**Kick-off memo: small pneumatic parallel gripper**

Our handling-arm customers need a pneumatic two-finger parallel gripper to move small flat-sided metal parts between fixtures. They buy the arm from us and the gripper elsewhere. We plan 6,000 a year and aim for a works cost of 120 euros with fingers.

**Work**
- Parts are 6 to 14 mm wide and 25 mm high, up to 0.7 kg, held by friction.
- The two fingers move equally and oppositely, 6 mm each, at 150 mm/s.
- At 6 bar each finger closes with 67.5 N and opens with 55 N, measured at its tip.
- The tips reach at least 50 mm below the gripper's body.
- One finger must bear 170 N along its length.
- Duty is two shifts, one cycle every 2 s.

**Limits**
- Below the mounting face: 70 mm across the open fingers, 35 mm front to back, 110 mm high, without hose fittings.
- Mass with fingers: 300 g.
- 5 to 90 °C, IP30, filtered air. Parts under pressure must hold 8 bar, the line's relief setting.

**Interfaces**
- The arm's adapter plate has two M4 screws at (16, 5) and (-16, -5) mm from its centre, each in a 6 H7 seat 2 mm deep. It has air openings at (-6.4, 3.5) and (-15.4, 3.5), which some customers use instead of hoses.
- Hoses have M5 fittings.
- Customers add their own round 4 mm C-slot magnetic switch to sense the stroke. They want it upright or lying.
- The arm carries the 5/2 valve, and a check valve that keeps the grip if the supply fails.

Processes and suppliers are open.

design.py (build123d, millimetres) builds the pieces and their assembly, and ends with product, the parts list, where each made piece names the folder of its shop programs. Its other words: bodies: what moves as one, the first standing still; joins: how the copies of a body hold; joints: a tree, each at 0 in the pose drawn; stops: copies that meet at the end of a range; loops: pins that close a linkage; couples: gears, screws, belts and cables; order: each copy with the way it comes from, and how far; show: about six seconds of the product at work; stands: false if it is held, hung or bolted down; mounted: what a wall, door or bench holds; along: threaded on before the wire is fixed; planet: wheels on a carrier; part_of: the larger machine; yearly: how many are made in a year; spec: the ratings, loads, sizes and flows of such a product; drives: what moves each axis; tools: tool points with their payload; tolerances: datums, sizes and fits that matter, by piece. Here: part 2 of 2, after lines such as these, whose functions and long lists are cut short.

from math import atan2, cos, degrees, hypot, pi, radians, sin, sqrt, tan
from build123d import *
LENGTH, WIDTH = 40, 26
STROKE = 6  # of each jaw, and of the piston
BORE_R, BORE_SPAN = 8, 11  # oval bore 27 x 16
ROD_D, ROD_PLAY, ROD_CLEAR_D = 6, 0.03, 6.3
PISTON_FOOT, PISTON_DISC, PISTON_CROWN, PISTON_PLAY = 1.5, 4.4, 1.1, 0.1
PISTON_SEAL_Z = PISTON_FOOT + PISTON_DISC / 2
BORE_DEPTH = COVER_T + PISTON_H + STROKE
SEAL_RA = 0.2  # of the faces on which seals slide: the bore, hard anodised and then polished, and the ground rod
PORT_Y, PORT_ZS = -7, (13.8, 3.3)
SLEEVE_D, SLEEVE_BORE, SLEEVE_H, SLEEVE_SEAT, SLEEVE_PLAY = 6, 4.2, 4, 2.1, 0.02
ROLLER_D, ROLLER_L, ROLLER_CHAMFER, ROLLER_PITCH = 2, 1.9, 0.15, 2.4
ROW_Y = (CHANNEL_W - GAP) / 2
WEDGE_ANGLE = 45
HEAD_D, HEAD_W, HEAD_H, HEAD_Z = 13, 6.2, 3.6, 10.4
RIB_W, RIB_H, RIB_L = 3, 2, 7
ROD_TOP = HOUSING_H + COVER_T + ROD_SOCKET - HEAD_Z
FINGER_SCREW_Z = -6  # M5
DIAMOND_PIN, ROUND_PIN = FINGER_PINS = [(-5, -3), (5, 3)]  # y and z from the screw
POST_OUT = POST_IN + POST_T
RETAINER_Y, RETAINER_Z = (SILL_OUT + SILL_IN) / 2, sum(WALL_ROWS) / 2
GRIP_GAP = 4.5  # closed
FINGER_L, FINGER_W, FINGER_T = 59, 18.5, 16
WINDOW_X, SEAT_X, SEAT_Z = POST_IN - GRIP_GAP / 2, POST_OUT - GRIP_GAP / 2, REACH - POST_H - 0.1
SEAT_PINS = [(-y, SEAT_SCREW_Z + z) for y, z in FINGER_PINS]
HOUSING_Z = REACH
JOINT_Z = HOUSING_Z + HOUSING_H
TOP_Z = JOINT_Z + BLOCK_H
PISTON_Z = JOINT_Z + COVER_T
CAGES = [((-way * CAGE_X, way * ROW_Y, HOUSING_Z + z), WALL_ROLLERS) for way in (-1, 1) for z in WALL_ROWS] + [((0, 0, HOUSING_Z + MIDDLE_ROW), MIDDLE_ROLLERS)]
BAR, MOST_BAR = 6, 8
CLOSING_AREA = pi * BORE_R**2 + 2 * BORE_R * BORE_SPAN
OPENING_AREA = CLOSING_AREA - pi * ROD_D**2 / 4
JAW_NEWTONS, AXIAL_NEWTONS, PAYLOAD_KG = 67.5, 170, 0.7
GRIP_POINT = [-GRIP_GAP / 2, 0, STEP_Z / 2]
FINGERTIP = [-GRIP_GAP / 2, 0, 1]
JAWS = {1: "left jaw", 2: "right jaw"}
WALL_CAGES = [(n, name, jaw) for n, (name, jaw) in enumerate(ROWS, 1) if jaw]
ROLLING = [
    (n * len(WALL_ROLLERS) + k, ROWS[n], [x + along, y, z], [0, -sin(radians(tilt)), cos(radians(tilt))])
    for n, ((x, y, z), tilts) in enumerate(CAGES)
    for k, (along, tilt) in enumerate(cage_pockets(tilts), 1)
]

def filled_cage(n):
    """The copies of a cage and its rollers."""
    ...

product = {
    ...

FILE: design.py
    # Any finger goes on any jaw: the pin holes' distances differ by 0.06 at the worst, which the diamond pin takes up
    "tolerances": {
        "Finger": {"general": "ISO 2768-mK", "features": [{"at": [SEAT_X + 1, y, z], "size": "H7", "position": 0.02} for y, z in SEAT_PINS]},
        "Base jaw": {"general": "ISO 2768-mK", "features": [{"at": [1 - POST_OUT, y, FINGER_SCREW_Z + z], "position": 0.04} for y, z in FINGER_PINS]},
        "Cylinder block": {"general": "ISO 2768-mK", "features": [
            *[{"at": [way * (BORE_SPAN / 2 + BORE_R), 0, BORE_DEPTH - STROKE], "size": "H9", "ra": SEAL_RA} for way in (-1, 1)],
            *[{"at": [0, way * BORE_R, BORE_DEPTH - STROKE], "place": 0.03, "ra": SEAL_RA} for way in (-1, 1)],
        ]},
        "Wedge hook": {"general": "ISO 2768-mK", "features": [{"at": [(ROD_D - ROD_PLAY) / 2, 0, ROD_TOP / 2], "size": "h6", "ra": SEAL_RA}]},
    },
    "joints": [
        {"name": "piston", "type": "slide", "on": "body", "moves": "piston", "at": [0, 0, PISTON_Z + PISTON_SEAL_Z], "axis": [0, 0, 1], "range": [0, STROKE]},
        {"name": "left jaw", "type": "slide", "on": "body", "moves": "left jaw", "at": [0, -ROW_Y, HOUSING_Z + RETAINER_Z], "axis": [-1, 0, 0], "range": [0, STROKE]},
        {"name": "right jaw", "type": "slide", "on": "body", "moves": "right jaw", "at": [0, ROW_Y, HOUSING_Z + RETAINER_Z], "axis": [1, 0, 0], "range": [0, STROKE]},
        *[{"name": name, "type": "slide", "on": "body", "moves": name, "at": list(CAGES[n - 1][0]), "axis": [(-1) ** jaw, 0, 0], "range": [0, STROKE / 2]} for n, name, jaw in WALL_CAGES],
        *[{"name": f"roller {n}", "type": "hinge", "on": carrier, "moves": f"roller {n}", "at": at, "axis": axis} for n, (carrier, jaw), at, axis in ROLLING],
    ],
    "stops": [
        {"joint": "piston", "at": 0, "between": ["Piston-1", "Cylinder cover-1"]},
        {"joint": "piston", "at": STROKE, "between": ["Piston-1", "Cylinder block-1"]},
    ],
    # The wedge's ribs in the jaws' slots
    "loops": [
        {"type": "slot", "between": [name, "piston"], "at": [0, way * (HEAD_W + RIB_H) / 2, HOUSING_Z + HEAD_Z], "axis": [0, 1, 0], "along": [-way * tan(radians(WEDGE_ANGLE)), 0, 1]}
        for name, way in (("left jaw", -1), ("right jaw", 1))
    ],
    # A wall cage rolls half as far as its jaw. The preload presses its rollers on their tracks; they drive nothing but their cage.
    "couples": [
        *[{"follows": name, "drive": JAWS[jaw], "ratio": 0.5, "between": [filled_cage(n)[-1], "Guide housing-1"], "friction": True, "planet": True} for n, name, jaw in WALL_CAGES],
        *[{"follows": f"roller {n}", "drive": JAWS[jaw], "ratio": degrees(1 / ROLLER_D), "between": [f"Roller-{n}", f"Base jaw-{jaw}"], "friction": True, "planet": True} for n, (_, jaw), *_ in ROLLING if jaw],
    ],
    # Supply: air at 2 to 8 bar from a 5/2 valve on the arm. Nothing in the gripper is electric: the user's switch
    # goes in the bracket and reads the piston's magnets, and its lead runs outside with the two hoses.
    # The drive is rated in its weaker way, opening; closing it gives 226 N
    "drives": [{"joint": "piston", "by": ["Cylinder block-1", "Piston-1"], "rated": round(OPENING_AREA * BAR / 10), "peak": round(OPENING_AREA * MOST_BAR / 10), "speed": 150}],
    # The workpiece hangs between both fingers
    "tools": [{"on": "Finger-1", "at": GRIP_POINT, "payload_kg": PAYLOAD_KG}],
    "order": [
        {"put": ["Guide housing-1"]},
        {"put": ["Body pin-1", "Body pin-2"], "from": [0, 0, 1], "travel": 8},
        {"group": "jaws", "steps": [
            {"put": ["Base jaw-2"]},
            {"put": ["Wedge hook-1"], "from": [0, -1, 0], "travel": 15},
            {"put": filled_cage(5), "from": [0, -1, 0], "travel": 15},
            {"put": ["Base jaw-1"], "from": [0, -1, 0], "travel": 25},
        ]},
        # With the channel uppermost the jaws lie on the roof, and the wedge in its two bores holds them in line
        {"put": ["@jaws"], "from": [0, 0, -1], "travel": 30},
        {"put": ["Cage stop-1"], "from": [-1, 0, 0], "travel": 12},
        {"put": ["Stop screw-1"], "from": [-1, 0, 0], "travel": 12},
        {"put": ["Cage stop-2"], "from": [1, 0, 0], "travel": 12},
        {"put": ["Stop screw-2"], "from": [1, 0, 0], "travel": 12},
        # The front cages go in loose. The rear ones set the preload: 50 N at most pushes each over the lead-ins and up to its stop
        {"put": filled_cage(1) + filled_cage(2), "from": [1, 0, 0], "travel": 35},
        {"put": filled_cage(3) + filled_cage(4), "from": [-1, 0, 0], "travel": 35},
        {"put": ["Roller retainer-1"], "from": [1, 0, 0], "travel": 10},
        {"put": ["Retainer screw-1"], "from": [1, 0, 0], "travel": 10},
        {"put": ["Roller retainer-2"], "from": [-1, 0, 0], "travel": 10},
        {"put": ["Retainer screw-2"], "from": [-1, 0, 0], "travel": 10},
        {"group": "cover", "steps": [
            {"put": ["Cylinder cover-1"]},
            {"put": ["Rod seal-1", "Cover seal-1"], "from": [0, 0, -1], "travel": 5},
        ]},
        {"put": ["@cover"], "from": [0, 0, 1], "travel": 10},
        {"group": "piston", "steps": [
            {"put": ["Piston-1"]},
            # Both with the marked north face up, so that their fields add at the switch; a pole tester checks them before the glue sets
            {"put": ["Magnet-1", "Magnet-2"], "from": [0, 0, 1], "travel": 6},
            {"put": ["Piston seal-1"], "from": [0, 0, 1], "travel": 8},
        ]},
        {"put": ["@piston"], "from": [0, 0, 1], "travel": 10},
        {"put": ["Screw seal-1"], "from": [0, 0, 1], "travel": 8},
        # Tightened to 1.1 N m; the flats hold the piston square
        {"put": ["Piston screw-1"], "from": [0, 0, 1], "travel": 15},
        {"group": "cylinder", "steps": [
            {"put": ["Cylinder block-1"]},
            {"put": ["Port plug-1", "Port plug-2"], "from": [0, 0, 1], "travel": 8},
            {"put": ["Centring sleeve-1", "Centring sleeve-2"], "from": [0, 0, 1], "travel": 6},
        ]},
        {"put": ["@cylinder"], "from": [0, 0, 1], "travel": 20},
        {"put": [f"Body screw-{k}" for k in (1, 2, 3, 4)], "from": [0, 0, 1], "travel": 26},
        {"put": ["Port ring-1", "Port ring-2"], "from": [0, 0, 1], "travel": 5},
        {"put": ["Label-1"], "from": [0, -1, 0], "travel": 5},
        {"put": ["Sensor bracket-1"], "from": [0, -1, 0], "travel": 8},
        {"put": ["Bracket screw-1", "Bracket screw-2"], "from": [0, -1, 0], "travel": 10},
        # The press holds each diamond pin by its flanks, with the lands square to the line between the pins
        {"group": "left finger", "steps": [{"put": ["Finger-1"]}, {"put": ["Finger pin-1", "Diamond pin-1"], "from": [1, 0, 0], "travel": 10}]},
        {"put": ["@left finger"], "from": [-1, 0, 0], "travel": 25},
        {"put": ["Finger screw-1"], "from": [-1, 0, 0], "travel": 15},
        {"group": "right finger", "steps": [{"put": ["Finger-2"]}, {"put": ["Finger pin-2", "Diamond pin-2"], "from": [-1, 0, 0], "travel": 10}]},
        {"put": ["@right finger"], "from": [1, 0, 0], "travel": 25},
        {"put": ["Finger screw-2"], "from": [1, 0, 0], "travel": 15},
    ],
    "show": [
        {"move": {"piston": STROKE}, "seconds": 1.3},
        {"move": {"piston": (10 - GRIP_GAP) / 2}, "seconds": 1.1},
        {"move": {"piston": (10 - GRIP_GAP) / 2}, "seconds": 1},
        {"move": {"piston": STROKE}, "seconds": 1.1},
        {"move": {"piston": 0}, "seconds": 1.5},
    ],
    "stands": False,
    "mounted": ["Cylinder block-1"],
    "part_of": "robot arm",
    "spec": {
        "grams": 180 + 68,
        "size": [GRIP_GAP + 2 * (FINGER_W + 5), None, TOP_Z + SLEEVE_H - SLEEVE_SEAT],
        "ip": 30,
        "celsius": [5, 90],
        "mates": [["Cylinder block-1", "M5"], ["Cylinder block-1", "M4"], ["Cylinder block-1", "M3"]],
        "work": [{"drive": "piston", "by": "fluid", "out": name, "travel": STROKE, "newtons": JAW_NEWTONS, "rated": round(CLOSING_AREA * BAR / 10)} for name in JAWS.values()],
        "loads": [
            {"on": "Finger-1", "newtons": JAW_NEWTONS, "way": [-1, 0, 0], "at": FINGERTIP},
            {"on": "Finger-2", "newtons": AXIAL_NEWTONS, "way": [0, 0, -1], "at": [GRIP_GAP / 2, 0, GRIP_POINT[2]]},
            {"in": "Cylinder block-1", "bar": MOST_BAR},
        ],
        "flows": [
            {"of": "air", "bar": BAR, "in": [LENGTH / 2 - 1, PORT_Y, JOINT_Z + PORT_ZS[0]], "out": [0, -6, JOINT_Z + BORE_DEPTH - 1], "bore": 1},
            {"of": "air", "bar": BAR, "in": [LENGTH / 2 - 1, PORT_Y, JOINT_Z + PORT_ZS[1]], "out": [9, 0, PISTON_Z + PISTON_FOOT / 2], "bore": 1},
        ],
    },
}
